## Background

Families in small homes buy a crib, a changing table and a chest of drawers within a few months, and a child's bed soon after. We want one piece of furniture for all of this: a convertible baby crib with a changing top and drawers, which later becomes a bed for a growing child. It is sold flat-packed and assembled and converted at home with hand tools. We expect to make about 3,000 a year.

## Goals

- As a crib, it takes a 1200 x 600 mm mattress with no gap over 30 mm; later, as a bed, a 1700 x 600 mm mattress.
- The crib mattress has two heights at least 150 mm apart. At the lower one, and with the front raised, the crib's top edge is at least 550 mm above the mattress support.
- A parent can lower the front's top edge by at least 80 mm to reach in. Release takes two different motions, one of at least 45 N, and a child who leans or hangs on the edge cannot cause it.
- The changing surface is 750 to 1000 mm above the floor, at least 450 x 550 mm clear, with raised guards behind and beside the child.
- Every drawer opens at least 300 mm and holds 15 kg.

## Constraints

- At most 2000 mm long, 750 mm deep and 1150 mm high; at most 95 kg. No piece is longer than 1900 mm.
- Openings in the crib's sides are at most 60 mm, as crib safety standards allow.
- Loads: 300 N on the crib's mattress support, 600 N on the later bed, and 150 N at any edge of the changing top without tipping. The crib's top edge takes 250 N down or outward anywhere, its sides 350 N outward at mid-height, and a changing guard 200 N outward at its top.
- It is used in a heated bedroom, on a hard floor, and wiped with a damp cloth. Whatever a child can bite must be safe in the mouth.

## Design

**One length for two beds**

The 1700 mm mattress sets the length. With 16 mm end boards and 4 mm of play the base is 1736 mm long, which leaves 264 mm of the 2000 mm allowed. A chest beside the bed would be far too narrow for a 450 mm changing surface. A changing tray laid across the crib fits, but it has to come off whenever the child sleeps, and it adds no storage. So I put the chest on the bed. The crib takes 1200 mm of the 1704 mm between the ends and its two end panels take 32 mm, which leaves 472 mm. The chest is 463 mm wide.

The base is complete from the first day: two ends, two long rails, a deck with its top 216 mm above the floor and a divider under its middle, with a wide drawer on each side. For the later bed, everything that stands on the deck or the rails comes off, the headboard included, since it stands inside the head end and would take 16 mm of the mattress's length. The mattress then has 1704 x 610 mm, with the rails 139 mm above the deck.

The changing board lies on the chest, 876 mm above the floor. It runs 60 mm past the foot of the bed, and that gives 516 x 616 mm clear inside the guards.

**A front that opens for a parent only**

I look at three ways to lower the front. A hinged flap opens outward, which is the way a leaning child pushes. Sliding the whole slatted frame means lifting about 2.8 kg of beech, and it takes away the member that ties the crib's two end panels together at the front. I choose a fixed frame, its top 813 mm above the floor, with a separate beech bar above it that slides down 95 mm onto the top rail. With its trim and board the bar weighs about 0.95 kg.

The gap under the raised bar equals its drop, 95 mm, where 60 mm is allowed. So a 3 mm plywood board, glued to the bar's inner face, closes the gap and slides down with the bar. It overlaps the top rail by 18 mm, and the bar can rise no more than 16 mm. A 1 mm beech strip between bar and board keeps the board clear of the frame.

A 9 mm steel rod stands in each end of the top rail. Held only in its 12 mm seat, it would lever the wood open, so a holder on the end panel catches its top. With 250 N outward at one end of the bar, the rod sees 250 x 112 x 33 / 145 = 6,400 Nmm. That is about 300 MPa in its 6 mm neck, which bright-drawn C45 carries.

On each rod slides a nylon latch housing, and the bar rests on the two housings. A stainless catch in each one sits 1.5 mm deep in the rod's groove, so a downward load on the bar goes through housing, catch and groove shoulder into the rod. The bar can be lifted 3.5 mm on its housings. While it rests, a lug on the button meets the wood and the button cannot go in; lifting the bar clears the lug by 0.8 mm. A child who hangs on the bar therefore keeps it locked.

The button's spring is 16.5 mm long free and 11.5 mm fitted, at 7.2 N/mm. The catch lets go after about 2 mm of stroke: 7 x 7.2 = 50 N, plus 3 N from the catch's own light spring. That light spring lets the catch snap in by itself when the bar is raised. A bar that has not latched should sink under its own weight and show it, which needs a test.

A parent may raise one end first. With 95 mm between the ends, the distance between the latches measured along the bar grows by 3.9 mm, so each slot has 2.5 mm of outward room. The board's lower corners, 130 mm below the bar's middle, swing out by 130 x 95 / 1,144 = 11 mm, so the board ends 15 mm short of the end panels.

**Two mattress heights on four bolts**

The mattress base is a beech frame with eleven slats. Notches in its ends drop over four slackened M6 bolts, and the bolt heads then lock in countersinks. Its top is at 510 or 308 mm. High, the bolts go into the crib's end panels. Low, the base lies on two beech ledgers that stand on the deck, so the bolts only hold it in place; they go into filler boards that continue the end panels downward. With 300 N on five slats, each sees 60 x 560 / 4 = 8,400 Nmm, or about 10 MPa.

**Boards, sticks and small parts**

Visible boards are 16 mm thick with a plastic facing: poplar plywood in the rails, back wall, chest sides and four end boards, to save weight, and MDF in the rest. Curved ones are routed from sheet and straight ones sawn. Their outlines are lines and arcs, so a 1 mm ABS band can be glued round the edges that show. The deck, divider, brace, chest plinth strips and drawer boxes are plywood, which is lighter and holds screws and dowels better in its edges. 600 N in the middle of one half of the deck bends a 600 mm wide strip to 600 x 844 / 4 / 25,600 = 5 MPa, and plywood breaks at 20 MPa or more.

The frame, bar and mattress base are planed beech with the grain along each piece. A front slat pushed with 350 N at mid-height sees 350 x 383 / 4 = 33,500 Nmm, or 61 MPa with its ends counted as hinged. Clear beech breaks at about 100 MPa.

Rod holders, latch housings, buttons and glides are moulded. At 6,000 or more of each a year, simple tools are reasonable, and the shapes have draft and few side cores. Catches are stamped, rods turned and plated, and knobs die-cast in zinc. A clear PVC strip, extruded in a food grade, clips over the bar where a child will bite.

I buy the screws, bolts, inserts, dowels, cams and roller runners. The runners are 500 mm long, open 380 mm and carry 25 kg a pair. Their 13 mm screws would meet in the 16 mm divider, so the right-hand wide box runs 16 mm higher than the left.

**From the deck upward**

The factory bands the boards, glues the two beech frames, glues the bar to its board and builds the latches. At home, the deck is joined to divider, rails, brace and ends. All holes are drilled beforehand, so hex keys and a screwdriver are enough. Then come the head filler, headboard, back wall, front frame and partition. The bar goes on with its latches and rods, and the holders close it in. The foot filler and the chest follow, then the changing top. The mattress base goes in after these, because it would hide other bolts. The drawers come last.

**What holds and what does not**

- Size: met, 1798 x 676 x 1013 mm against 2000 x 750 x 1150 mm. Longest piece: met, 1704 mm against 1900 mm.
- Mass: not yet shown. The sum gives about 90 kg against 95 kg, but boards 6% heavier than their handbook densities would use up most of that margin, so the faced boards must be weighed before release, and then the whole. With MDF in the rails, back wall, chest sides and four end boards it would be 107.6 kg. Poplar plywood, at 0.45 kg a litre instead of 0.75, saves 58 litres x 0.3 kg = 17.4 kg there, at a higher price: 107.6 - 17.4 = 90.2 kg.
- Mattresses: met. The crib is 1200 x 610 mm inside, the later bed 1704 x 610 mm, so no gap exceeds 10 mm, where 30 mm is allowed.
- Heights: met, 202 mm apart (at least 150), with the raised bar 634 mm above the lower base (at least 550).
- Lowering: met, 95 mm (at least 80). Release: met by calculation, a lift and then about 53 N at each end (at least 45). The ends can be freed in turn.
- Slow fall: missed. Once free, the bar falls if let go (9.5 N x 95 mm = 0.9 J), and its board's lower edge can then strike the fingers of a child who holds a slat. So it must be lowered by hand, and a damper at each end must slow it. The dampers' type, their force and their place beside the latches are still to be worked out. An unlatched bar must still sink against them, so the latch test has to be made with them fitted.
- Openings: met. Nine slats would leave 85 mm; the twelve leave 58 mm of the 60 mm allowed. The bar's board closes the 95 mm under the raised bar, all but 15 mm at each end.
- Changing surface: height (876 mm, within 750 to 1000), area (516 x 616 mm, at least 450 x 550) and guards met. A left guard over only the rear 340 mm of the 632 mm depth would let a child roll off at the front, so it runs 607 mm, to where the board's front corner begins to round. The right one covers the rear 340 mm; in front of it, the crib's end panel already stands 100 mm or more above the board.
- Drawers: met, 380 mm (at least 300). A wide drawer weighs about 6 kg, so 15 kg inside makes 21 kg on a 25 kg pair.
- Crib base and later bed, 300 and 600 N: the slats and the deck hold by the sums above; the mattress base's frame and all joints are to be tested.
- Tipping: met with the drawers shut. 150 N on the overhang gives 10 Nm, and less at the front edge, against about 240 Nm from the bed's weight. Loaded drawers, all open, are to be tested.
- Top edge, 250 N: to be tested. By itself the bar reaches about 34 MPa but bows outward by some 30 mm. Its board then bends against the top rail, so the board and its glue joint are part of the test.
- Sides, 350 N: the slats hold by calculation; the front frame's joints and the back wall's screws are to be tested.
- Guards, 200 N: to be tested. The left guard stands on eleven screws. If five of them take a push at its front end, farthest from the back guard, each sees about 600 N in the MDF's edge, so it is to be pushed there.
- Safe in the mouth: to be certified for lacquer, strip, plating, boards, ABS bands and moulded parts.
- Heated bedroom, hard floor, damp cloth: met by the materials. Plastic facing, ABS band and lacquer cover what shows from the front, and plastic glides keep the boards 5 mm off the floor.

I have not yet drawn the bar's dampers in the model below. They hold up its release, because a child could be hurt.

design.py (build123d, millimetres) builds the pieces and their assembly, and ends with product, the parts list, where each made piece names the folder of its shop programs. Its other words: bodies: what moves as one, the first standing still; joins: how the copies of a body hold; joints: a tree, each at 0 in the pose drawn; after: joints that move first; holds_by: the pair that keeps a setting, or hand, or load; stops: copies that meet at the end of a range; followers: pushed along until they touch; springs: their two ends; order: each copy with the way it comes from, and how far; show: about six seconds of the product at work; set: formed after fitting; comes_out: pulls right out; carries: the load of its use; yearly: how many are made in a year; spec: the ratings, loads, sizes and flows of such a product. Part 1 of 2:

FILE: design.py
"""Convertible crib with a chest, a changing top and two drawers under the bed."""

import itertools

from build123d import *


# Stock
T = 16
THIN, BOTTOM_T = 3, 6  # chest back and drawer bottoms
BAND = 1  # ABS edge band, drawn as trimmed flush
WOOD_T, WOOD_H, WOOD_R = 20, 40, 2  # planed beech

# Fasteners: diameter and length
CONNECTOR = (5, 50)
LONG_SCREW = (4, 40)
SHORT_SCREW = (4, 25)
RUNNER_SCREW = (3.5, 16)
KNOB_SCREW = (4, 40)
PILOTS = {5: 3.5, 4: 2.8, 3.5: 2.5}
BOLT_D, BOLT_HOLE, BOLT_HEAD = 6, 6.6, 13.44  # ISO 10642 M6
PANEL_BOLT, BASE_BOLT, FRAME_BOLT = 25, 35, 50
SLEEVE_D, SLEEVE_L, SLEEVE_HEAD, SLEEVE_HEAD_T = 8, 15, 17, 2
INSERT_D, INSERT_L, INSERT_FLANGE, INSERT_RISE, INSERT_PILOT = 12, 15, 14, 1.2, 9
SYSTEM_D, SYSTEM_L, SYSTEM_HEAD, SYSTEM_PILOT = 6.3, 13, 8, 5
BRASS_D, BRASS_L = 7, 10  # heat-set insert M6
DOWEL_D, DOWEL_L, DOWEL_FACE = 8, 30, 10  # the short end goes into a face, the long one into an edge
CAM_D, CAM_H, CAM_BACK, CAM_THREAD, CAM_PILOT = 15, 12, 34, 11, 5

# Bed base
INNER = 1704  # between the ends, for the 1700 mattress
WIDTH = 666
LENGTH = INNER + 2 * T
MID = LENGTH / 2
HALF = WIDTH / 2 - BAND
BED_Y = 305  # the long rails' inner faces, for the 600 mattress
RAIL_Y = BED_Y + T / 2
RAIL_LOW, RAIL_TOP = 184, 355
RAIL_SCREWS_Z = (226, 326)
GLIDE_L, GLIDE_W, GLIDE_H, GLIDE_Y = 36, 14, 5, 280
FOOT_SHOULDER, HEAD_SHOULDER = 604, 390
ARCH_RISE, ARCH_R, SHOULDER_R = 93, 1000, 45
DECK_Z = 200  # underside
DECK_TOP = DECK_Z + T
DECK_DOWELS_X, DECK_DOWELS_Y = (-780, -360, 360, 780), (-150, 150)
DECK_CAMS_X = (-424, 424)
DIVIDER_SCREWS_Y = (-200, 200)
BRACE_Z, BRACE_H, BRACE_CAM, BRACE_DOWEL = 80, 70, -16, 16

# Crib
CRIB_L = 1200
CRIB_X = LENGTH - 2 * T - CRIB_L / 2
# A banded edge is a list of corners, clockwise: (across, up) or (across, up, radius)
END_EDGE = [(-HALF, RAIL_TOP), (-HALF, 991, 3), (-245, 1023, 250), (17, 957, 900), (HALF, 984, 3), (HALF, RAIL_TOP)]
WALL_END = 981
WALL_EDGE = [(0.2 - CRIB_L / 2, WALL_END), (-440, 997, 1500), (0, 964, 3500), (440, 997, 1500), (CRIB_L / 2 - 0.2, WALL_END)]
WALL_SCREWS_Z = (450, 680, 910)
PANEL_BOLTS_Y, PANEL_BOLT_Z = (-60, 60), 406
GUARD_FIX_Y, GUARD_FIX_Z = 282, 895
FRAME_Y = -BED_Y - WOOD_T / 2
FRAME_TOP, TOP_RAIL_H = 813, 35
STILE_X = (CRIB_L - WOOD_H) / 2
STILE_L = FRAME_TOP - TOP_RAIL_H - RAIL_TOP - WOOD_H
STILE_Z = RAIL_TOP + WOOD_H + STILE_L / 2
STILE_BOLTS = (-148, 148)
FRAME_BOLTS_Z = [STILE_Z + z for z in STILE_BOLTS]
TWIN = (-10, 10)  # the two dowels of a frame joint
SLATS, SLAT_W, SLAT_T, SLAT_R = 12, 30, 11, 4
SLAT_PITCH = (CRIB_L - 2 * WOOD_H + SLAT_W) / (SLATS + 1)  # gaps of 58, where crib safety standards allow 60
MORTISE, FIT = 10, 0.2

# Mattress base: four bolts hold it, high in the crib's ends or low in the fillers, where it also lies on the ledgers
LEDGER_L, LEDGER_W, LEDGER_H = CRIB_L - 2, 28, 52  # down to the deck
LEDGER_Z, LEDGER_PITCH = DECK_TOP + LEDGER_H / 2, 2 * (CRIB_X - MID)  # both long rails are drilled alike
FILLER_L, FILLER_H = 2 * BED_Y - 1, RAIL_TOP - DECK_TOP - 1
BASE_W, BASE_Z, BASE_LOW = 600, 490, DECK_TOP + LEDGER_H + WOOD_H / 2
BASE_PLAY = 0.5  # to the inserts' flanges at each end
BASE_L = CRIB_L - 2 * (INSERT_RISE + BASE_PLAY)
BASE_RAIL_Y, BASE_END_X = (BASE_W - WOOD_T) / 2, (BASE_L - WOOD_T) / 2
BASE_BOLTS_Y, BASE_BOLT_Z = (-200, 200), -8  # clear of the slats
HIGH_BOLT_Z, LOW_BOLT_Z = BASE_Z + BASE_BOLT_Z, BASE_LOW + BASE_BOLT_Z
PANEL_BOLTS_Z = (LOW_BOLT_Z, PANEL_BOLT_Z)
BED_SLATS, BED_SLAT_W, BED_SLAT_PITCH, BED_SLAT_UP = 11, 45, 100, 10

# Drop bar: it rests on two latches, which slide on rods and catch in their grooves
BAR_Z, BAR_H, BAR_PLAY, BAR_R = 925, 34, 2, 6
STRIP_L, STRIP_T, STRIP_H = 1110, 1, 17
BEAD, BEAD_H = 0.6, 2
SPACER_T, SPACER_H = 1, 14  # keeps the bar's board clear of the front frame
BOARD_T, BOARD_H, BOARD_L = 3, 129, CRIB_L - 30  # closes the gap under the raised bar; its ends swing out when the bar slants
BOARD_TOP = BAR_Z - 1  # just under the strip
ROD_D, ROD_IN, ROD_CHAMFER = 9, 28, 0.5
ROD_SEAT, ROD_PLAY = 12, 1.5
ROD_X = CRIB_L / 2 - ROD_IN
NECK_D, NECK_L = 6, 4.5  # the latch groove
LEAD, LEAD_L = 0.7, 1.2  # a cone on its upper shoulder leads a tilted latch back onto the rod
TIP_D, TIP_L = 7, 14  # only this end enters a holder
HOLDER_Z, HOLDER_W, HOLDER_H, HOLDER_R, WALL = 966, 15, 16, 5, 2
POCKET_END, POCKETS = 22.5, ((WALL, 0, 10.6, 1.5), (14, (-2.7, 2.7), 4, 13))  # start, middles, width and depth under a holder; a rib keeps fingers out
ROD_LOW, ROD_TOP = FRAME_TOP - ROD_SEAT, HOLDER_Z + HOLDER_H / 2 - WALL - ROD_PLAY

# Latch: z points out of the bar's face and y up. The bar must be lifted before a button goes in, and that takes 50 N.
# The catch has a light spring of its own: it snaps in by itself, and a bar that has not latched sinks.
CUP_D, CUP_H, BUTTON_D, BUTTON_TOP = 26, 12, 19, 15.5
LIFT, PRESS, IDLE = 3.5, 2.5, 0.5  # the bar on its latches, the button's stroke, and its gap to the catch
RIM_T, BRIM_D = 1.5, 21.4  # the cup's rim is formed over the button's brim
GATE_X = 10  # a flat on the brim keeps the gate's stub off the cup's wall
SHANK_W, SHANK_H, SHANK_Y, SHANK_HOLE = 18, 8, -1.5, ROD_D + 2 * FIT
LUG_W, LUG_T, LUG_Y, LUG_PLAY = 5.5, 2.2, 4.1, 0.3  # the button's lug meets the wood until the bar is lifted
SPRING_D, SPRING_WIRE, SPRING_FREE, SPRING_L = 15, 1.5, 16.5, BUTTON_TOP - 2 * WALL  # the button's
LIGHT_D, LIGHT_WIRE, LIGHT_FREE, LIGHT_L = 5, 0.4, 17, 10  # the catch's
LIGHT_Z, BOSS_D, BOSS_H = 0.5, 7.8, 8  # its seat and guide
CATCH_W, CATCH_T, CATCH_R, STEM_W, STEM_Z, LIP = 14, 1.5, 0.8, 10, 1, 3
CATCH_TOP, CATCH_STROKE = BUTTON_TOP - WALL - IDLE, PRESS - IDLE
EYE_Z, EYE_L, EYE_W = -(WOOD_T + NECK_D) / 2, ROD_D + 1.6, SHANK_HOLE  # the eye's far edge lies in the rod's groove
WINDOW_L, WINDOW_W, WINDOW_R = LIGHT_Z + LIGHT_L, LIGHT_D + 2 * FIT, 0.2  # round the catch's spring
CATCH_SIDE = [(CATCH_W / 2, EYE_Z - LIP), (CATCH_W / 2, STEM_Z), (STEM_W / 2, STEM_Z), (STEM_W / 2, CATCH_TOP)]
CATCH_OUTLINE = [(side * x, z, CATCH_R) for side in (1, -1) for x, z in CATCH_SIDE[::side]]
NECK_Z = BAR_Z + SHANK_Y - CATCH_T / 2  # the shoulder that carries the catch
SLANT = 2.5  # outward room in the bar's slots: one end may rise all the way before the other
BAR_SLOT_W, BAR_SLOT_H, BAR_SLOT_R = SHANK_W + 2 * FIT + SLANT, SHANK_H + LIFT, SHANK_H / 2 + FIT
ROD_SLOT_L, ROD_SLOT_W = 16, ROD_D + 1
BAR_SLOTS_X = ROD_X + SLANT / 2
BAR_DROP = BAR_Z - BAR_H / 2 - FRAME_TOP  # also the gap under the raised bar, which its board closes
BAR_RISE = HOLDER_Z - HOLDER_H / 2 - BAR_Z - BAR_H / 2

# Chest and changing top
CHEST_W, CHEST_H = 463, 644
CHEST_RIGHT = CRIB_X - CRIB_L / 2 - T
CHEST_X, CHEST_Z = CHEST_RIGHT - CHEST_W / 2, DECK_TOP
CHEST_FRONT, CHEST_REAR = 1 - BED_Y, BED_Y - 1 - THIN
CHEST_IN = CHEST_W - 2 * T
SIDE_H, SIDE_X = CHEST_H - T, (CHEST_W - T) / 2
CHEST_SCREWS_Y = (-220, 200)  # uneven, so that a side fits one way only
PLINTH_W, PLINTH_SCREWS_Y = 90, (-25, 25)
SIDE_SCREWS_Y = [y + step for y in CHEST_SCREWS_Y for step in PLINTH_SCREWS_Y]
CHEST_FIX_X, CHEST_FIX_Y = (-150, 150), (-240, 240)
APRON_H, APRON_Y = 150, CHEST_FRONT + BAND + T / 2
APRON_SCREWS_Z = (45, 105)
BACK_SCREWS_Z = (80, 315, 550)
TOP_L, TOP_W = CHEST_W + 9, 632
TABLE_L, TABLE_REAR, TABLE_R = 548, 307, 25
TABLE_X, TABLE_Z = CHEST_RIGHT - TABLE_L / 2, CHEST_Z + CHEST_H
GUARD_H, GUARD_L, GUARD_R, GUARD_RISE = 120, 340, 105, 12
GUARD_X, GUARD_Y = (TABLE_L - T) / 2, TABLE_REAR - T / 2
GUARD_EDGE = [(TABLE_REAR - GUARD_L, 0), (TABLE_REAR - GUARD_L, GUARD_H - BAND, GUARD_R), (TABLE_REAR, GUARD_H - BAND)]
LEFT_GUARD_L, LEFT_GUARD_R = TOP_W - TABLE_R - BAND, 30  # on to where the board's front corner rounds
LEFT_GUARD_EDGE = [(TABLE_REAR - LEFT_GUARD_L, 0), (TABLE_REAR - LEFT_GUARD_L, GUARD_H - BAND, LEFT_GUARD_R), (TABLE_REAR, GUARD_H - BAND)]
BACK_GUARD_X, CREST_R = TABLE_L / 2 - T, 2700
BACK_GUARD_EDGE = [(FIT - BACK_GUARD_X, GUARD_H - BAND), (0, GUARD_H - BAND + 2 * GUARD_RISE, CREST_R), (BACK_GUARD_X - FIT, GUARD_H - BAND)]
GUARD_SCREWS_X, GUARD_SCREWS_Y = (-170, 170), (40, 90, 140, 190, 240)
LEFT_SCREWS_Y = (-260, -210, -160, -110, -60, -10)  # the left guard's further ones

# Drawers
GAP, FRONT_R = 3, 2
NARROW_W, NARROW_H, NARROW_Z = CHEST_W - 4, 155, 366
WIDE_W, WIDE_H, WIDE_Z = (INNER - 3 * GAP) / 2, 169, 12
WIDE_IN = (INNER - T) / 2
WIDE_SHIFT = (WIDE_IN + T - WIDE_W - GAP) / 2  # a wide front laps the divider, so it is off its box's centre
STAGGER = 16  # the right box runs higher, so that the runners' screws pass each other in the divider
WIDE_LEVELS = {-1: WIDE_Z, 1: WIDE_Z + STAGGER}
BOX_T, BOX_H, BOX_L, BOX_UP, BOX_PLAY = 12, 95, 500, 5, 0.25
GROOVE_Z, GROOVE_W, GROOVE_DEEP = 20, BOTTOM_T + 0.5, 5
BOX_SCREWS_Z, FRONT_SCREW_X, FRONT_SCREW_Z = (35, 80), 150, 55
KNOB_W, KNOB_H, KNOB_HEAD, KNOB_STEM = 26, 22, 8, 10
KNOB_THREAD, TAP_DRILL = 14, 3.3
INLAY_W, INLAY_T = 17, 1.5

# Roller runner 500 with 12.5 a side
RUNNER_L, RUNNER_TRAVEL, RUNNER_GAP, RUNNER_H, RUNNER_T = 500, 380, 12.5, 24, 1.2
RUNNER_BACK, RUNNER_UNDER, ROLLER_D, ROLLER_IN = 5, 3, 20, 14
RUNNER_UP = BOX_UP - RUNNER_UNDER
WALL_HOLE, WALL_HOLES, FLANGE_HOLE, FLANGE_HOLES = 6.5, (37, 261, 453), 4, (40, 250, 450)
WALL_SCREW_TOP = RUNNER_T + (SYSTEM_HEAD - WALL_HOLE) / 2
FLANGE_SCREW_TOP = RUNNER_T + RUNNER_SCREW[0] - FLANGE_HOLE / 2
RUNNER_BOX_Y = [RUNNER_BACK + y for y in FLANGE_HOLES]
NARROW_LEVELS = [NARROW_Z + k * (NARROW_H + GAP) for k in range(3)]

# Which way a face looks
LEFT, RIGHT, FRONT, BACK, UP, DOWN = Rot(0, -90, 0), Rot(0, 90, 0), Rot(90, 0, 0), Rot(-90, 0, 0), Rot(0, 0, 0), Rot(180, 0, 0)
X_FACE = {-1: LEFT, 1: RIGHT}
SIDES = (-1, 1)
ON_BASE, HANGING = (Align.CENTER, Align.CENTER, Align.MIN), (Align.CENTER, Align.CENTER, Align.MAX)
ACROSS, ALONG = Plane.YZ.offset(-T / 2), Plane.XZ.offset(-T / 2)  # sketch planes of upright boards
TOP_PLANE = Plane((CHEST_W / 2 - TOP_L / 2, TABLE_REAR, 0), (-1, 0, 0), (0, 0, 1))  # and of the two tops, from their rear edges
TABLE_PLANE = Plane((0, TABLE_REAR, 0), (-1, 0, 0), (0, 0, 1))


def both(a):
    return (-a, a)


def row(count, pitch):
    return [(k - (count - 1) / 2) * pitch for k in range(count)]


def at(face, x=0, y=0, z=0):
    """A grid of places on a face, each with its z axis pointing outward."""
    lists = [v if isinstance(v, (list, tuple)) else [v] for v in (x, y, z)]
    return [Pos(*point) * face for point in itertools.product(*lists)]


def at_ends(x, y=0, z=0):
    return at(LEFT, -x, y, z) + at(RIGHT, x, y, z)


def at_sides(x, y, z=0):
    return at(FRONT, x, -y, z) + at(BACK, x, y, z)


def within(frame, places):
    return [frame * place for place in places]


def drill(places, d, depth=None):
    with Locations(*places):
        Hole(d / 2, depth)


def sink(places, d, head, depth=T):
    with Locations(*places):
        CounterSinkHole(d / 2, head / 2, depth, 90)


def screw_holes(places, screw, depth=T):
    sink(places, screw[0] + 0.5, 2 * screw[0], depth)


def pilots(places, screw, through=T):
    drill(places, PILOTS[screw[0]], screw[1] - through + 1)


def bolt_holes(places, depth=T):
    sink(places, BOLT_HOLE, BOLT_HEAD, depth)


def sleeve_holes(places):
    drill(places, SLEEVE_D + FIT)


def face_dowels(places):
    drill(places, DOWEL_D, DOWEL_FACE + 1)


def edge_dowels(places):
    drill(places, DOWEL_D, DOWEL_L - DOWEL_FACE + 1)


def runner_screws(hand, x, y, z):
    """The screws of a fixed runner on the wall at x, for a drawer front at y and z."""
    return at(X_FACE[hand], x, [y + RUNNER_BACK + back for back in WALL_HOLES], z + RUNNER_UP + RUNNER_H / 2)


def runner_pilots(hand, x, y, z):
    drill(runner_screws(hand, x, y, z), SYSTEM_PILOT, SYSTEM_L - 1)


def rounded_line(edge):
    FilletPolyline([p[:2] for p in edge], radius=[p[2] for p in edge[1:-1]])


def shaped_board(edge, plane=ACROSS, corners=()):
    with BuildPart() as board:
        with BuildSketch(plane):
            with BuildLine():
                rounded_line(edge)
                Polyline(edge[-1], *corners, edge[0])
            make_face()
        extrude(amount=T)
    return board.part


def shaped_band(edge, plane=ACROSS):
    with BuildPart() as band:
        with BuildSketch(plane):
            with BuildLine():
                rounded_line(edge)
                offset(amount=BAND, side=Side.LEFT)
            make_face()
        extrude(amount=T)
    return band.part


def planed(plane, w, h, length, r=WOOD_R):
    with BuildPart() as stick:
        with BuildSketch(plane):
            RectangleRounded(w, h, r)
        extrude(amount=length / 2, both=True)
    return stick.part


def arch(shoulder):
    return [(-HALF, GLIDE_H), (-HALF, shoulder, SHOULDER_R), (0, shoulder + ARCH_RISE, ARCH_R), (HALF, shoulder, SHOULDER_R), (HALF, GLIDE_H)]


def loop_edge(w, h, corner=FRONT_R):
    """Once round a drawer front or a top, with the band's joint underneath or behind."""
    x, top = w / 2 - BAND, h - BAND
    return [(-FIT, BAND), (-x, BAND, FRONT_R), (-x, top, FRONT_R), (x, top, corner), (x, BAND, FRONT_R), (FIT, BAND)]


def loop_band(edge, plane):
    with BuildSketch() as board:
        with BuildLine():
            rounded_line(edge)
            Line(edge[-1], edge[0])
        make_face()
    with BuildPart() as band:
        with BuildSketch(plane):
            offset(board.sketch, BAND)
            add(board.sketch, mode=Mode.SUBTRACT)
            Rectangle(2 * FIT, 4 * BAND, mode=Mode.SUBTRACT)
        extrude(amount=T)
    return band.part


TOP_EDGE, TABLE_EDGE = loop_edge(TOP_L, TOP_W), loop_edge(TABLE_L, TOP_W, TABLE_R - BAND)
NARROW_EDGE, WIDE_EDGE = loop_edge(NARROW_W, NARROW_H), loop_edge(WIDE_W, WIDE_H)


# Bed base

def bed_end(side, shoulder):
    outer, inner = side * T / 2, -side * T / 2
    with BuildPart() as end:
        add(shaped_board(arch(shoulder)))
        screw_holes(at(X_FACE[side], outer, both(RAIL_Y), RAIL_SCREWS_Z), CONNECTOR)
        face_dowels(at(X_FACE[-side], inner, DECK_DOWELS_Y, DECK_Z + T / 2))
        face_dowels(at(X_FACE[-side], inner, RAIL_Y, BRACE_Z + BRACE_DOWEL))
        drill(at(X_FACE[-side], inner, RAIL_Y, BRACE_Z + BRACE_CAM), CAM_PILOT, CAM_THREAD + 1)
        runner_pilots(-side, inner, -BED_Y, WIDE_LEVELS[side])
        pilots(at(DOWN, 0, both(GLIDE_Y), GLIDE_H), SHORT_SCREW, GLIDE_H - 1)
    return end.part


def make_footboard():
    return bed_end(-1, FOOT_SHOULDER)


def make_head_end():
    with BuildPart() as end:
        add(bed_end(1, HEAD_SHOULDER))
        sleeve_holes(at(RIGHT, T / 2, PANEL_BOLTS_Y, PANEL_BOLTS_Z))
    return end.part


def make_footboard_band():
    return shaped_band(arch(FOOT_SHOULDER))


def make_head_end_band():
    return shaped_band(arch(HEAD_SHOULDER))


def make_long_rail():
    with BuildPart() as rail:
        Box(INNER, T, RAIL_TOP - BAND - RAIL_LOW, align=ON_BASE)
        pilots(at_ends(INNER / 2, 0, [z - RAIL_LOW for z in RAIL_SCREWS_Z]), CONNECTOR)
        face_dowels(at(BACK, DECK_DOWELS_X, T / 2, DECK_Z + T / 2 - RAIL_LOW))
        drill(at(BACK, DECK_CAMS_X, T / 2, DECK_Z + T / 2 - RAIL_LOW), CAM_PILOT, CAM_THREAD + 1)
        pilots(at(BACK, row(4, LEDGER_PITCH), T / 2, LEDGER_Z - RAIL_LOW), LONG_SCREW, LEDGER_W)
    return rail.part


def make_rail_band():
    with BuildPart() as band:
        Box(INNER, T, BAND, align=HANGING)
    return band.part


def make_deck():
    with BuildPart() as deck:
        Box(INNER, 2 * BED_Y, T, align=ON_BASE)
        edge_dowels(at_sides(DECK_DOWELS_X, BED_Y, T / 2) + at_ends(INNER / 2, DECK_DOWELS_Y, T / 2))
        drill(at_sides(DECK_CAMS_X, BED_Y, T / 2), DOWEL_D, CAM_BACK)
        drill(at(DOWN, DECK_CAMS_X, both(BED_Y - CAM_BACK)), CAM_D + FIT, CAM_H + 0.5)
        screw_holes(at(UP, 0, DIVIDER_SCREWS_Y, T), CONNECTOR)
        sleeve_holes(at(DOWN, [CHEST_X - MID + x for x in CHEST_FIX_X], CHEST_SCREWS_Y))
    return deck.part


def make_divider():
    with BuildPart() as divider:
        with Locations((0, 0, GLIDE_H)):
            Box(T, 2 * BED_Y, DECK_Z - GLIDE_H, align=ON_BASE)
        pilots(at(UP, 0, DIVIDER_SCREWS_Y, DECK_Z) + at(BACK, 0, BED_Y, BRACE_Z), CONNECTOR)
        pilots(at(DOWN, 0, both(GLIDE_Y), GLIDE_H), SHORT_SCREW, GLIDE_H - 1)
        for hand in SIDES:
            runner_pilots(hand, hand * T / 2, -BED_Y, WIDE_LEVELS[hand])
    return divider.part

def make_brace():
    with BuildPart() as brace:
        Box(INNER, T, BRACE_H)
        edge_dowels(at_ends(INNER / 2, 0, BRACE_DOWEL))
        drill(at_ends(INNER / 2, 0, BRACE_CAM), DOWEL_D, CAM_BACK)
        drill(at(BACK, both(INNER / 2 - CAM_BACK), T / 2, BRACE_CAM), CAM_D + FIT, CAM_H + 0.5)
        screw_holes(at(BACK, 0, T / 2), CONNECTOR)
    return brace.part


def make_ledger():
    """Stands on the deck and carries the mattress base at its low setting; its screws only keep it in place."""
    with BuildPart() as ledger:
        add(planed(Plane.YZ, LEDGER_W, LEDGER_H, LEDGER_L))
        screw_holes(at(BACK, row(3, LEDGER_PITCH), LEDGER_W / 2), LONG_SCREW, LEDGER_W)
    return ledger.part


def make_filler():
    """Continues a crib end down to the deck, and takes the base's bolts at the low setting."""
    with BuildPart() as filler:
        with Locations((0, 0, DECK_TOP)):
            Box(T, FILLER_L, FILLER_H, align=ON_BASE)
        bolt_holes(at(RIGHT, T / 2, PANEL_BOLTS_Y, LOW_BOLT_Z))
        drill(at(RIGHT, T / 2, BASE_BOLTS_Y, LOW_BOLT_Z), INSERT_PILOT)
    return filler.part


def make_glide():
    with BuildPart() as glide:
        with BuildSketch():
            RectangleRounded(GLIDE_L, GLIDE_W, 3)
        extrude(amount=-GLIDE_H, taper=2)
        fillet(glide.edges().group_by(Axis.Z)[0], 1)
        with BuildSketch():  # cored from above
            with Locations(*at(UP, both(10.5))):
                RectangleRounded(11, 10, 1.5)
        extrude(amount=WALL - GLIDE_H, taper=2, mode=Mode.SUBTRACT)
        fillet(glide.edges(Select.LAST).group_by(Axis.Z)[0], 0.8)
        screw_holes(at(DOWN, z=1 - GLIDE_H), SHORT_SCREW)
    return glide.part

# Crib

def crib_end(side):
    """Partition and headboard are mirror images, with the same holes."""
    outer, out, inward = side * T / 2, X_FACE[side], X_FACE[-side]
    with BuildPart() as end:
        add(shaped_board(END_EDGE))
        screw_holes(at(out, outer, RAIL_Y, WALL_SCREWS_Z), CONNECTOR)
        bolt_holes(at(out, outer, FRAME_Y, (*FRAME_BOLTS_Z, HOLDER_Z)))
        bolt_holes(at(inward, -outer, PANEL_BOLTS_Y, PANEL_BOLT_Z))
        screw_holes(at(inward, -outer, GUARD_FIX_Y, GUARD_FIX_Z), SHORT_SCREW)
        drill(at(inward, -outer, BASE_BOLTS_Y, HIGH_BOLT_Z), INSERT_PILOT)
    return end.part


def make_partition():
    return crib_end(-1)


def make_headboard():
    return crib_end(1)


def make_end_band():
    return shaped_band(END_EDGE)


def make_back_wall():
    half = CRIB_L / 2
    with BuildPart() as wall:
        add(shaped_board(WALL_EDGE, ALONG, [(half, WALL_END), (half, RAIL_TOP), (-half, RAIL_TOP), (-half, WALL_END)]))
        pilots(at_ends(half, 0, WALL_SCREWS_Z), CONNECTOR)
    return wall.part


def make_wall_band():
    return shaped_band(WALL_EDGE, ALONG)


STILE_DOWELS_X = [x + twin for x in both(STILE_X) for twin in TWIN]


def frame_rail(h):
    """Drawn with its mortises upward."""
    with BuildPart() as rail:
        add(planed(Plane.YZ, WOOD_T, h, CRIB_L))
        with BuildSketch(Plane.XY.offset(h / 2)):
            with GridLocations(SLAT_PITCH, 0, SLATS, 1):
                RectangleRounded(SLAT_W + FIT, SLAT_T + FIT, SLAT_R + FIT / 2)
        extrude(amount=-MORTISE, mode=Mode.SUBTRACT)
        face_dowels(at(UP, STILE_DOWELS_X, 0, h / 2))
    return rail.part


def make_bottom_rail():
    return frame_rail(WOOD_H)


def make_top_rail():
    with BuildPart() as rail:
        add(frame_rail(TOP_RAIL_H))
        drill(at(DOWN, both(ROD_X), 0, -TOP_RAIL_H / 2), ROD_D + 0.3, ROD_SEAT)
    return rail.part


def make_stile():
    with BuildPart() as stile:
        add(planed(Plane.XY, WOOD_H, WOOD_T, STILE_L))
        edge_dowels(at(UP, TWIN, 0, STILE_L / 2) + at(DOWN, TWIN, 0, -STILE_L / 2))
        sleeve_holes(at(RIGHT, WOOD_H / 2, 0, STILE_BOLTS))
    return stile.part


def make_slat():
    return planed(Plane.XY, SLAT_W, SLAT_T, STILE_L + 2 * MORTISE - 1, SLAT_R)


def make_base_rail():
    with BuildPart() as rail:
        add(planed(Plane.YZ, WOOD_T, WOOD_H, BASE_L))
        with BuildSketch(Plane.XZ.offset(-WOOD_T / 2)):
            with Locations((0, BED_SLAT_UP)), GridLocations(BED_SLAT_PITCH, 0, BED_SLATS, 1):
                RectangleRounded(BED_SLAT_W + FIT, SLAT_T + FIT, SLAT_R + FIT / 2)
        extrude(amount=MORTISE, mode=Mode.SUBTRACT)
        face_dowels(at(BACK, both(BASE_END_X), WOOD_T / 2, TWIN))
    return rail.part


def drilled_base_end():
    with BuildPart() as end:
        add(planed(Plane.XZ, WOOD_T, WOOD_H, BASE_W - 2 * WOOD_T))
        edge_dowels(at_sides(0, BASE_W / 2 - WOOD_T, TWIN))
        bolt_holes(at(RIGHT, WOOD_T / 2, BASE_BOLTS_Y, BASE_BOLT_Z), WOOD_T)
    return end.part


def make_base_end():
    """Its notches drop over the slackened bolts, whose heads then lock it in their countersinks."""
    with BuildPart() as end:
        add(drilled_base_end())
        with Locations(*at(UP, 0, BASE_BOLTS_Y, BASE_BOLT_Z)):
            Box(WOOD_T, BOLT_HOLE, WOOD_H, align=HANGING, mode=Mode.SUBTRACT)
    return end.part


def make_bed_slat():
    return planed(Plane.XZ, BED_SLAT_W, SLAT_T, BASE_W - 2 * WOOD_T + 2 * MORTISE - 1, SLAT_R)


# Drop bar

def bar_section():
    with BuildSketch() as section:
        Rectangle(WOOD_T, BAR_H)
        fillet(section.vertices().group_by(Axis.Y)[0], WOOD_R)
        fillet(section.vertices().group_by(Axis.Y)[-1], BAR_R)
        with Locations(*at(UP, both(WOOD_T / 2), BAR_H / 2 - STRIP_H + BEAD_H / 2)):  # grooves for the strip
            Rectangle(2 * BEAD, BEAD_H, mode=Mode.SUBTRACT)
    return section.sketch


def make_bar():
    with BuildPart() as bar:
        with BuildSketch(Plane.YZ):
            add(bar_section())
        extrude(amount=CRIB_L / 2 - BAR_PLAY, both=True)
        with BuildSketch(Plane.XZ):
            with Locations(*at(UP, both(BAR_SLOTS_X), SHANK_Y - LIFT / 2)):
                RectangleRounded(BAR_SLOT_W, BAR_SLOT_H, BAR_SLOT_R)
        extrude(amount=WOOD_T, both=True, mode=Mode.SUBTRACT)
        with BuildSketch():
            with Locations(*at(UP, both(BAR_SLOTS_X))):
                SlotOverall(ROD_SLOT_L, ROD_SLOT_W)
        extrude(amount=BAR_H, both=True, mode=Mode.SUBTRACT)
    return bar.part


def make_teething_strip():
    with BuildPart() as strip:
        with BuildSketch(Plane.YZ) as section:
            with Locations((0, BAR_H / 2 + STRIP_T)):
                Rectangle(WOOD_T + 2 * STRIP_T, STRIP_H + STRIP_T, align=(Align.CENTER, Align.MAX))
            fillet(section.vertices().group_by(Axis.Y)[-1], BAR_R + STRIP_T)
            add(bar_section(), mode=Mode.SUBTRACT)
        extrude(amount=STRIP_L / 2, both=True)
    return strip.part


def make_bar_spacer():
    with BuildPart() as spacer:
        Box(STRIP_L, SPACER_T, SPACER_H, align=HANGING)
    return spacer.part


def make_bar_board():
    return planed(Plane.YZ, BOARD_T, BOARD_H, BOARD_L, 1)


def make_guide_rod():
    with BuildPart() as rod:
        Cylinder(ROD_D / 2, ROD_TOP - TIP_L - ROD_LOW, align=ON_BASE)
        chamfer(rod.edges().filter_by(GeomType.CIRCLE), ROD_CHAMFER)
        Cylinder(TIP_D / 2, ROD_TOP - ROD_LOW, align=ON_BASE)
        chamfer(rod.edges().sort_by(Axis.Z)[-1], ROD_CHAMFER)
        with BuildSketch(Plane.XZ):
            with Locations((NECK_D / 2, NECK_Z - ROD_LOW)):
                Rectangle(ROD_D, NECK_L, align=Align.MIN)
            with Locations((ROD_D / 2, NECK_Z + NECK_L - ROD_LOW)):
                Polygon((-LEAD, 0), (0, 0), (0, LEAD_L), align=None)
        revolve(axis=Axis.Z, mode=Mode.SUBTRACT)
    return rod.part


def make_rod_holder():
    with BuildPart() as holder:
        with BuildSketch(Plane.XY.offset(-HOLDER_H / 2)):
            SlotCenterToCenter(2 * ROD_IN, HOLDER_W)
        extrude(amount=HOLDER_H, taper=1)
        fillet(holder.edges().group_by(Axis.Z)[-1], HOLDER_R)
        split(bisect_by=Plane.YZ)
        for start, middles, width, depth in POCKETS:
            with BuildSketch(Plane.XY.offset(-HOLDER_H / 2)):
                with Locations(*at(UP, start, middles)):
                    RectangleRounded(POCKET_END - start, width, 0.8, align=(Align.MIN, Align.CENTER))
            extrude(amount=depth, taper=0.5, mode=Mode.SUBTRACT)
        fillet(holder.edges(Select.LAST).group_by(Axis.Z)[-1], 0.5)
        with Locations((ROD_IN, 0, -HOLDER_H / 2)):  # the rod's drafted socket
            Cone(TIP_D / 2 + 0.3, TIP_D / 2 + 0.15, HOLDER_H - WALL, align=ON_BASE, mode=Mode.SUBTRACT)
        drill(at(LEFT), BRASS_D, BRASS_L + 2)
    return holder.part


def lug_hole():
    with BuildPart() as hole:
        with BuildSketch(Plane.XY.offset(WALL)):
            with Locations((0, LUG_Y)):
                SlotOverall(LUG_W + 2 * LUG_PLAY, LUG_T + 2 * LUG_PLAY)
        extrude(amount=-WALL, taper=1)
    return hole.part


def latch_cup(height):
    """The housing with its wall still straight."""
    with BuildPart() as housing:
        Cone(CUP_D / 2 - 0.2, CUP_D / 2, height, align=ON_BASE)
        with Locations((0, 0, WALL)):
            Cone(CUP_D / 2 - WALL - 0.15, CUP_D / 2 - WALL, height - WALL, align=ON_BASE, mode=Mode.SUBTRACT)
        with BuildSketch():
            with Locations((0, SHANK_Y)):
                SlotOverall(SHANK_W, SHANK_H)
        extrude(amount=-WOOD_T, taper=0.5)
        with Locations((0, SHANK_Y, WALL)):
            Cone(BOSS_D / 2, BOSS_D / 2 - 0.1, BOSS_H - WALL, align=ON_BASE)
        with Locations((0, SHANK_Y, LIGHT_Z)):
            Cone(WINDOW_W / 2 - 0.1, WINDOW_W / 2, BOSS_H - LIGHT_Z, align=ON_BASE, mode=Mode.SUBTRACT)
        with BuildSketch(Plane.XY.offset(BOSS_H)):
            with Locations((0, SHANK_Y)):
                RectangleRounded(CATCH_W + 4 * FIT, CATCH_T + 4 * FIT, 0.4)
        extrude(amount=1 - WOOD_T - BOSS_H, taper=0.5, mode=Mode.SUBTRACT)
        add(lug_hole(), mode=Mode.SUBTRACT)
        drill(at(BACK, z=-WOOD_T / 2), SHANK_HOLE)
    return housing.part


def make_latch_housing():
    with BuildPart() as housing:
        add(latch_cup(CUP_H - RIM_T))
        with BuildSketch(Plane.XY.offset(CUP_H - RIM_T)):
            Circle(CUP_D / 2)
            Circle(BUTTON_D / 2 + FIT, mode=Mode.SUBTRACT)
        extrude(amount=RIM_T)
        fillet(housing.edges().group_by(Axis.Z)[-1].sort_by(SortBy.RADIUS)[-1], 1)
    return housing.part


def make_button():
    with BuildPart() as button:
        with BuildSketch(Plane.XY.offset(WALL + PRESS)):
            Circle(BRIM_D / 2)
            split(bisect_by=Plane.YZ.offset(GATE_X), keep=Keep.BOTTOM)
        extrude(amount=CUP_H - RIM_T - WALL - PRESS, taper=0.5)
        with BuildSketch(Plane.XY.offset(CUP_H - RIM_T)):
            Circle(BUTTON_D / 2)
        extrude(amount=BUTTON_TOP - CUP_H + RIM_T, taper=1)
        fillet(button.edges().sort_by(Axis.Z)[-1], 2)
        with BuildSketch(Plane.XY.offset(WALL + PRESS)):
            Circle(SPRING_D / 2 + 0.4)
        extrude(amount=SPRING_L - PRESS, taper=1, mode=Mode.SUBTRACT)
        with BuildSketch(Plane.XY.offset(BUTTON_TOP - WALL)):
            with Locations((0, LUG_Y)):
                SlotOverall(LUG_W, LUG_T)
        extrude(amount=LUG_PLAY + WALL - BUTTON_TOP, taper=0.5)
    return button.part


def make_catch():
    with BuildPart() as catch:
        with BuildSketch(Plane.XZ.offset(-CATCH_T / 2)):
            with BuildLine():
                FilletPolyline([p[:2] for p in CATCH_OUTLINE], radius=CATCH_R, close=True)
            make_face()
            with Locations((0, EYE_Z + EYE_L / 2)):
                SlotOverall(EYE_L, EYE_W, rotation=90, mode=Mode.SUBTRACT)
            RectangleRounded(WINDOW_W, WINDOW_L, WINDOW_R, align=(Align.CENTER, Align.MIN), mode=Mode.SUBTRACT)
        extrude(amount=CATCH_T)
    return catch.part


def tube(d, bore, length, align=ON_BASE):
    with BuildPart() as piece:
        Cylinder(d / 2, length, align=align)
        Hole(bore / 2)
    return piece.part


def make_button_spring():
    return tube(SPRING_D, SPRING_D - 2 * SPRING_WIRE, SPRING_L)


def make_catch_spring():
    return tube(LIGHT_D, LIGHT_D - 2 * LIGHT_WIRE, LIGHT_L)


# Chest and changing top

def chest_side(side):
    with BuildPart() as panel:
        with Locations((0, CHEST_FRONT + BAND, 0)):
            Box(T, CHEST_REAR - CHEST_FRONT - BAND, SIDE_H, align=(Align.CENTER, Align.MIN, Align.MIN))
        screw_holes(at(X_FACE[side], side * T / 2, SIDE_SCREWS_Y, T / 2) + at(X_FACE[side], side * T / 2, APRON_Y, APRON_SCREWS_Z), CONNECTOR)
        pilots(at(UP, 0, CHEST_SCREWS_Y, SIDE_H), CONNECTOR)
        pilots(at(BACK, 0, CHEST_REAR, BACK_SCREWS_Z), SHORT_SCREW, THIN)
        for z in NARROW_LEVELS:
            runner_pilots(-side, -side * T / 2, CHEST_FRONT, z - CHEST_Z)
    return panel.part


def make_chest_left_side():
    return chest_side(-1)


def make_chest_right_side():
    with BuildPart() as panel:
        add(chest_side(1))
        sleeve_holes(at(RIGHT, T / 2, PANEL_BOLTS_Y, [z - CHEST_Z for z in PANEL_BOLTS_Z]))
    return panel.part


def make_side_band():
    with BuildPart() as band:
        Box(T, BAND, SIDE_H, align=(Align.CENTER, Align.MIN, Align.MIN))
    return band.part


def make_chest_plinth():
    with BuildPart() as plinth:
        Box(CHEST_IN, PLINTH_W, T, align=ON_BASE)
        pilots(at_ends(CHEST_IN / 2, PLINTH_SCREWS_Y, T / 2), CONNECTOR)
        bolt_holes(at(UP, CHEST_FIX_X, 0, T))
    return plinth.part


def make_chest_apron():
    with BuildPart() as apron:
        Box(CHEST_IN, T, APRON_H, align=ON_BASE)
        pilots(at_ends(CHEST_IN / 2, 0, APRON_SCREWS_Z), CONNECTOR)
    return apron.part


def make_chest_top():
    with BuildPart() as top:
        add(shaped_board(TOP_EDGE, TOP_PLANE))
        screw_holes(at(UP, both(SIDE_X), CHEST_SCREWS_Y, T), CONNECTOR)
        sleeve_holes(at(UP, CHEST_FIX_X, CHEST_FIX_Y, T))
    return top.part


def make_chest_top_band():
    return loop_band(TOP_EDGE, TOP_PLANE)


def make_chest_back():
    with BuildPart() as back:
        Box(CHEST_W, THIN, SIDE_H, align=(Align.CENTER, Align.MIN, Align.MIN))
        screw_holes(at(BACK, both(SIDE_X), THIN, BACK_SCREWS_Z), SHORT_SCREW)
    return back.part


GUARD_SCREWS = at(DOWN, both(GUARD_X), GUARD_SCREWS_Y) + at(DOWN, -GUARD_X, LEFT_SCREWS_Y) + at(DOWN, GUARD_SCREWS_X, GUARD_Y)


def make_changing_board():
    with BuildPart() as board:
        add(shaped_board(TABLE_EDGE, TABLE_PLANE))
        screw_holes(GUARD_SCREWS, CONNECTOR)
        bolt_holes(at(UP, [CHEST_X - TABLE_X + x for x in CHEST_FIX_X], CHEST_FIX_Y, T))
    return board.part


def make_changing_band():
    return loop_band(TABLE_EDGE, TABLE_PLANE)


def side_guard(side, edge):
    with BuildPart() as guard:
        add(shaped_board(edge, ACROSS, [(TABLE_REAR, 0)]))
        screw_holes(at(X_FACE[side], side * T / 2, GUARD_Y, GUARD_H / 2), CONNECTOR)
        pilots(at(DOWN, 0, GUARD_SCREWS_Y), CONNECTOR)
    return guard.part


def make_left_guard():
    with BuildPart() as guard:
        add(side_guard(-1, LEFT_GUARD_EDGE))
        pilots(at(DOWN, 0, LEFT_SCREWS_Y), CONNECTOR)
    return guard.part


def make_right_guard():
    with BuildPart() as guard:
        add(side_guard(1, GUARD_EDGE))
        pilots(at(RIGHT, T / 2, GUARD_FIX_Y, GUARD_FIX_Z - TABLE_Z - T), SHORT_SCREW)
    return guard.part


def make_left_guard_band():
    return shaped_band(LEFT_GUARD_EDGE)


def make_right_guard_band():
    return shaped_band(GUARD_EDGE)

def make_back_guard():
    half, top = BACK_GUARD_X, GUARD_H - BAND
    with BuildPart() as guard:
        add(shaped_board(BACK_GUARD_EDGE, ALONG, [(half, top), (half, 0), (-half, 0), (-half, top)]))
        pilots(at_ends(half, 0, GUARD_H / 2) + at(DOWN, GUARD_SCREWS_X), CONNECTOR)
    return guard.part


def make_back_guard_band():
    return shaped_band(BACK_GUARD_EDGE, ALONG)


# Drawers

def drawer_front(edge, h):
    with BuildPart() as front:
        add(shaped_board(edge, Plane.XZ))
        drill(at(BACK, z=h / 2), KNOB_SCREW[0] + 0.5)
        pilots(at(BACK, both(FRONT_SCREW_X), 0, BOX_UP + FRONT_SCREW_Z), SHORT_SCREW, BOX_T + 1)
    return front.part


def make_narrow_front():
    return drawer_front(NARROW_EDGE, NARROW_H)


def make_wide_front():
    return drawer_front(WIDE_EDGE, WIDE_H)


def make_narrow_band():
    return loop_band(NARROW_EDGE, Plane.XZ)


def make_wide_band():
    return loop_band(WIDE_EDGE, Plane.XZ)


def box_inside(opening):
    return opening - 2 * (RUNNER_GAP + BOX_PLAY + BOX_T)


def box_wall(length):
    with BuildPart() as wall:
        Box(length, BOX_T, BOX_H, align=ON_BASE)
        with Locations((0, BOX_T / 2, GROOVE_Z)):
            Box(length, 2 * GROOVE_DEEP, GROOVE_W, mode=Mode.SUBTRACT)
    return wall.part


def make_drawer_side():
    with BuildPart() as side:
        add(box_wall(BOX_L))
        screw_holes(at(FRONT, both((BOX_L - BOX_T) / 2), -BOX_T / 2, BOX_SCREWS_Z), LONG_SCREW)
        pilots(at(DOWN, sorted({x for y in RUNNER_BOX_Y for x in both(y - BOX_L / 2)})), RUNNER_SCREW, FLANGE_SCREW_TOP)  # for either hand
    return side.part


def drawer_end(opening, front_h, fronts):
    with BuildPart() as end:
        add(box_wall(box_inside(opening)))
        pilots(at_ends(box_inside(opening) / 2, 0, BOX_SCREWS_Z), LONG_SCREW, BOX_T)
        for shift, drop in fronts:
            screw_holes(at(BACK, [shift + x for x in both(FRONT_SCREW_X)], BOX_T / 2, FRONT_SCREW_Z - drop), SHORT_SCREW)
            drill(at(BACK, shift, BOX_T / 2, front_h / 2 - BOX_UP - drop), KNOB_SCREW[0] + 1)
    return end.part


def make_narrow_end():
    return drawer_end(CHEST_IN, NARROW_H, [(0, 0)])

def make_wide_end():
    return drawer_end(WIDE_IN, WIDE_H, [(WIDE_SHIFT, 0), (-WIDE_SHIFT, STAGGER)])


def drawer_bottom(opening):
    lap = 2 * GROOVE_DEEP - 1
    with BuildPart() as bottom:
        Box(box_inside(opening) + lap, BOX_L - 2 * BOX_T + lap, BOTTOM_T, align=ON_BASE)
    return bottom.part


def make_narrow_bottom():
    return drawer_bottom(CHEST_IN)


def make_wide_bottom():
    return drawer_bottom(WIDE_IN)


def knob_casting():
    rim, floor = KNOB_H - KNOB_HEAD, KNOB_H - 2 * WALL
    with BuildPart() as knob:
        with BuildSketch(Plane.XY.offset(rim)):
            RectangleRounded(KNOB_W, KNOB_W, 2)
        extrude(amount=KNOB_HEAD, taper=1.5)
        fillet(knob.edges().group_by(Axis.Z)[-1], 1)
        with BuildSketch(Plane.XY.offset(rim)):  # cored from behind
            RectangleRounded(KNOB_W - 2 * WALL, KNOB_W - 2 * WALL, 1.5)
        extrude(amount=floor - rim, taper=3, mode=Mode.SUBTRACT)
        Cone(KNOB_STEM / 2, KNOB_STEM / 2 + 0.5, floor, align=ON_BASE)
        fillet(knob.edges().filter_by_position(Axis.Z, floor, floor), 0.6)
        with BuildSketch(Plane.XY.offset(KNOB_H)):
            RectangleRounded(INLAY_W + 0.5, INLAY_W + 0.5, 1)
        extrude(amount=-INLAY_T, taper=3, mode=Mode.SUBTRACT)
    return knob.part


def make_knob():
    with BuildPart() as knob:
        add(knob_casting())
        drill(at(DOWN), TAP_DRILL)
        drill(at(DOWN), KNOB_SCREW[0], KNOB_THREAD)
    return knob.part


def make_knob_inlay():
    with BuildPart() as inlay:
        with BuildSketch():
            RectangleRounded(INLAY_W, INLAY_W, 1)
        extrude(amount=-INLAY_T)
    return inlay.part


# Bought parts

def make_fixed_runner(hand):
    """z = 0 is the wall and y is up; hand is 1 on the left of a drawer and -1 on its right."""
    deep = RUNNER_GAP - RUNNER_T - 0.5
    with BuildPart() as rail:
        with Locations((hand * RUNNER_L / 2, RUNNER_H / 2, 0)):
            Box(RUNNER_L, RUNNER_H, deep, align=ON_BASE)
            with Locations((0, 0, RUNNER_T)):
                Box(RUNNER_L, RUNNER_H - 2 * RUNNER_T, deep, align=ON_BASE, mode=Mode.SUBTRACT)
        with Locations((hand * 24, RUNNER_H, RUNNER_T)):  # open above, to lift the rear roller out
            Box(48, RUNNER_H, deep, align=ON_BASE, mode=Mode.SUBTRACT)
        with Locations((hand * (RUNNER_L - 20 - RUNNER_TRAVEL), RUNNER_H, RUNNER_T)):  # the rear roller's stop
            Box(3, 2 * RUNNER_T, deep - RUNNER_T, align=(Align.CENTER, Align.MAX, Align.MIN))
        with Locations((hand * ROLLER_IN, RUNNER_H + 1 - ROLLER_D / 2, 0)):  # front roller on its rivet
            Cylinder(2.5, deep, align=ON_BASE)
            with Locations((0, 0, 2)):
                Cylinder(ROLLER_D / 2, 7, align=ON_BASE)
        drill(at(UP, [hand * x for x in WALL_HOLES], RUNNER_H / 2, RUNNER_T), WALL_HOLE, RUNNER_T)
    return rail.part


def make_moving_runner(hand):
    top = RUNNER_H + 1 + RUNNER_T
    low = RUNNER_UNDER - RUNNER_T
    with BuildPart() as rail:
        with Locations((hand * RUNNER_L / 2, top, RUNNER_GAP)):
            Box(RUNNER_L, top - low, RUNNER_T, align=(Align.CENTER, Align.MAX, Align.MAX))
            Box(RUNNER_L, RUNNER_T, RUNNER_GAP - 1.6, align=(Align.CENTER, Align.MAX, Align.MAX))
        with Locations((hand * RUNNER_L / 2, low, RUNNER_GAP)):
            Box(RUNNER_L, RUNNER_T, BOX_T, align=(Align.CENTER, Align.MIN, Align.MIN))
        with Locations((hand * (RUNNER_L - ROLLER_IN), RUNNER_T + ROLLER_D / 2, RUNNER_GAP)):  # rear roller on its rivet
            Cylinder(2.5, 4, align=HANGING)
            with Locations((0, 0, -3)):
                Cylinder(ROLLER_D / 2, 7, align=HANGING)
        drill(at(FRONT, [hand * x for x in FLANGE_HOLES], low, RUNNER_GAP + BOX_T / 2), FLANGE_HOLE, RUNNER_T)
    return rail.part


def turned(outline):
    with BuildPart() as body:
        with BuildSketch(Plane.XZ):
            with BuildLine():
                Polyline(*outline, close=True)
            make_face()
        revolve(axis=Axis.Z)
    return body.part


def socket(body, z, flats, depth):
    with BuildPart() as keyed:
        add(body)
        with BuildSketch(Plane.XY.offset(z)):
            RegularPolygon(flats / 2, 6, major_radius=False)
        extrude(amount=-depth, mode=Mode.SUBTRACT)
    return keyed.part


def make_wood_screw(d, length):
    return socket(turned([(0, 0), (d, 0), (d / 2, -d / 2), (d / 2, 1.2 * d - length), (0.2, -length), (0, -length)]), 0, 0.6 * d, 0.4 * d)


def make_system_screw():
    r, head = SYSTEM_D / 2, SYSTEM_HEAD / 2
    return socket(turned([(0, 0), (head, 0), (r, r - head), (r, 1 - SYSTEM_L), (r - 1, -SYSTEM_L), (0, -SYSTEM_L)]), 0, 3, 2)


def make_bolt(length):
    r, head = BOLT_D / 2, BOLT_HEAD / 2
    return socket(turned([(0, 0), (head, 0), (r, r - head), (r, 0.6 - length), (r - 0.6, -length), (0, -length)]), 0, 4, 2.5)


def make_knob_screw():
    d, length = KNOB_SCREW
    return turned([(0, 3.1), (2.5, 3.1), (d, 1.4), (d, 0), (d / 2, 0), (d / 2, -length), (0, -length)])


def make_sleeve_nut():
    head, r = SLEEVE_HEAD / 2, SLEEVE_D / 2
    outline = [(0, SLEEVE_HEAD_T), (head - 1, SLEEVE_HEAD_T), (head, 1), (head, 0), (r, 0), (r, -SLEEVE_L), (BOLT_D / 2, -SLEEVE_L), (BOLT_D / 2, -3), (0, -3)]
    return socket(turned(outline), SLEEVE_HEAD_T, 4, 4)


def make_insert():  # the standard flanged insert for wood, its outer thread drawn plain
    flange, r, bore, tip = INSERT_FLANGE / 2, INSERT_D / 2, BOLT_D / 2, INSERT_RISE - INSERT_L
    return socket(turned([(bore, INSERT_RISE), (flange, INSERT_RISE), (flange, 0), (r, 0), (r, tip + 2), (r - 2, tip), (bore, tip)]), INSERT_RISE, 6.2, 4)


def make_brass_insert():
    return tube(BRASS_D, BOLT_D, BRASS_L, HANGING)


def make_dowel():
    with BuildPart() as dowel:
        Cylinder(DOWEL_D / 2, DOWEL_L)
        chamfer(dowel.edges().filter_by(GeomType.CIRCLE), 1)
    return dowel.part


def make_cam_bolt():
    return turned([(0, -CAM_THREAD), (2.2, -CAM_THREAD), (3.1, -9), (3.1, 0), (3.75, 0), (3.75, 1.5), (3, 1.5), (3, 25), (2, 26), (2, 30.4), (3.4, 30.9), (3.4, 32.4), (0, 32.4)])


def make_cam():
    """Its mouth is at +x; half a turn brings the thick side of its track under the bolt's head."""
    with BuildPart() as cam:
        Cylinder(CAM_D / 2, CAM_H, align=HANGING)
        with Locations((1.1, 0, -CAM_H)):
            Cylinder(5, CAM_H - 3, align=ON_BASE, mode=Mode.SUBTRACT)
        with BuildSketch(Plane.XZ):
            with Locations((0.45 * CAM_D, -T / 2)):
                Rectangle(CAM_D / 2, 4.6)
        revolve(axis=Axis.Z, revolution_arc=240, mode=Mode.SUBTRACT)
        with Locations((CAM_D / 2, 0, -4.3)):
            Box(CAM_D, 7.4, CAM_H, align=HANGING, mode=Mode.SUBTRACT)
        Box(7.5, 1.3, 4.4, mode=Mode.SUBTRACT)
        Box(1.3, 7.5, 4.4, mode=Mode.SUBTRACT)
    return cam.part


# Where things stand: x runs from foot to head and y from front to back, then POSE turns the foot to -y
POSE = Rot(0, 0, 90)
BED, CRIB, CHEST, TABLE = Pos(MID, 0, 0), Pos(CRIB_X, 0, 0), Pos(CHEST_X, 0, CHEST_Z), Pos(TABLE_X, 0, TABLE_Z)
FOOT, HEAD = Pos(T / 2, 0, 0), Pos(LENGTH - T / 2, 0, 0)
PARTITION, HEADBOARD = within(CRIB, at(UP, both((CRIB_L + T) / 2)))
FRAME, BASE = Pos(CRIB_X, FRAME_Y, 0), Pos(CRIB_X, 0, BASE_Z)
HALF_TURN = Rot(0, 0, 180)
LATCHES = within(FRAME, at(FRONT, both(ROD_X), -WOOD_T / 2, BAR_Z))
BUTTON_SPRING, CATCH_SPRING = Pos(0, 0, WALL), Pos(0, SHANK_Y, LIGHT_Z)
HOLDERS = [FRAME * Pos(-CRIB_L / 2, 0, HOLDER_Z), FRAME * Pos(CRIB_L / 2, 0, HOLDER_Z) * HALF_TURN]
GLIDES = at(UP, (T / 2, MID, LENGTH - T / 2), both(GLIDE_Y), GLIDE_H)
DECK_JOINTS = within(BED, at(BACK, DECK_CAMS_X, -BED_Y, DECK_Z + T / 2) + at(FRONT, DECK_CAMS_X, BED_Y, DECK_Z + T / 2))
BRACE_JOINTS = at(RIGHT, T, RAIL_Y, BRACE_Z + BRACE_CAM) + at(LEFT, LENGTH - T, RAIL_Y, BRACE_Z + BRACE_CAM)
CAMS = [Plane(joint.position + Plane(joint).z_dir * CAM_BACK + face * T / 2, Plane(joint).z_dir, face).location
        for joints, face in ((DECK_JOINTS, Vector(0, 0, -1)), (BRACE_JOINTS, Vector(0, 1, 0))) for joint in joints]
NARROW = [Pos(CHEST_X, CHEST_FRONT, z) for z in NARROW_LEVELS]
WIDE = [Pos(MID + side * (WIDE_IN + T) / 2, -BED_Y, WIDE_LEVELS[side]) for side in SIDES]
WIDE_FRONTS = [Pos(MID + x, -BED_Y, WIDE_Z) for x in both((WIDE_W + GAP) / 2)]
DRAWERS = [(place, CHEST_IN) for place in NARROW] + [(place, WIDE_IN) for place in WIDE]
KNOBS = [place * Pos(0, -T, h / 2) * FRONT for places, h in ((NARROW, NARROW_H), (WIDE_FRONTS, WIDE_H)) for place in places]
BOX_ENDS = [Pos(0, BOX_T / 2, BOX_UP), Pos(0, BOX_L - BOX_T / 2, BOX_UP) * HALF_TURN]
BOX_FLOOR = Pos(0, BOX_L / 2, BOX_UP + GROOVE_Z - GROOVE_W / 2)


def runner_places(hand, play=0):
    return [place * Plane((hand * (play - opening / 2), RUNNER_BACK, RUNNER_UP), (0, hand, 0), (hand, 0, 0)).location for place, opening in DRAWERS]


if __name__ == "__main__":
    connector, long_screw, short_screw, runner_screw = (make_wood_screw(*s) for s in (CONNECTOR, LONG_SCREW, SHORT_SCREW, RUNNER_SCREW))
    panel_bolt, base_bolt, frame_bolt = map(make_bolt, (PANEL_BOLT, BASE_BOLT, FRAME_BOLT))
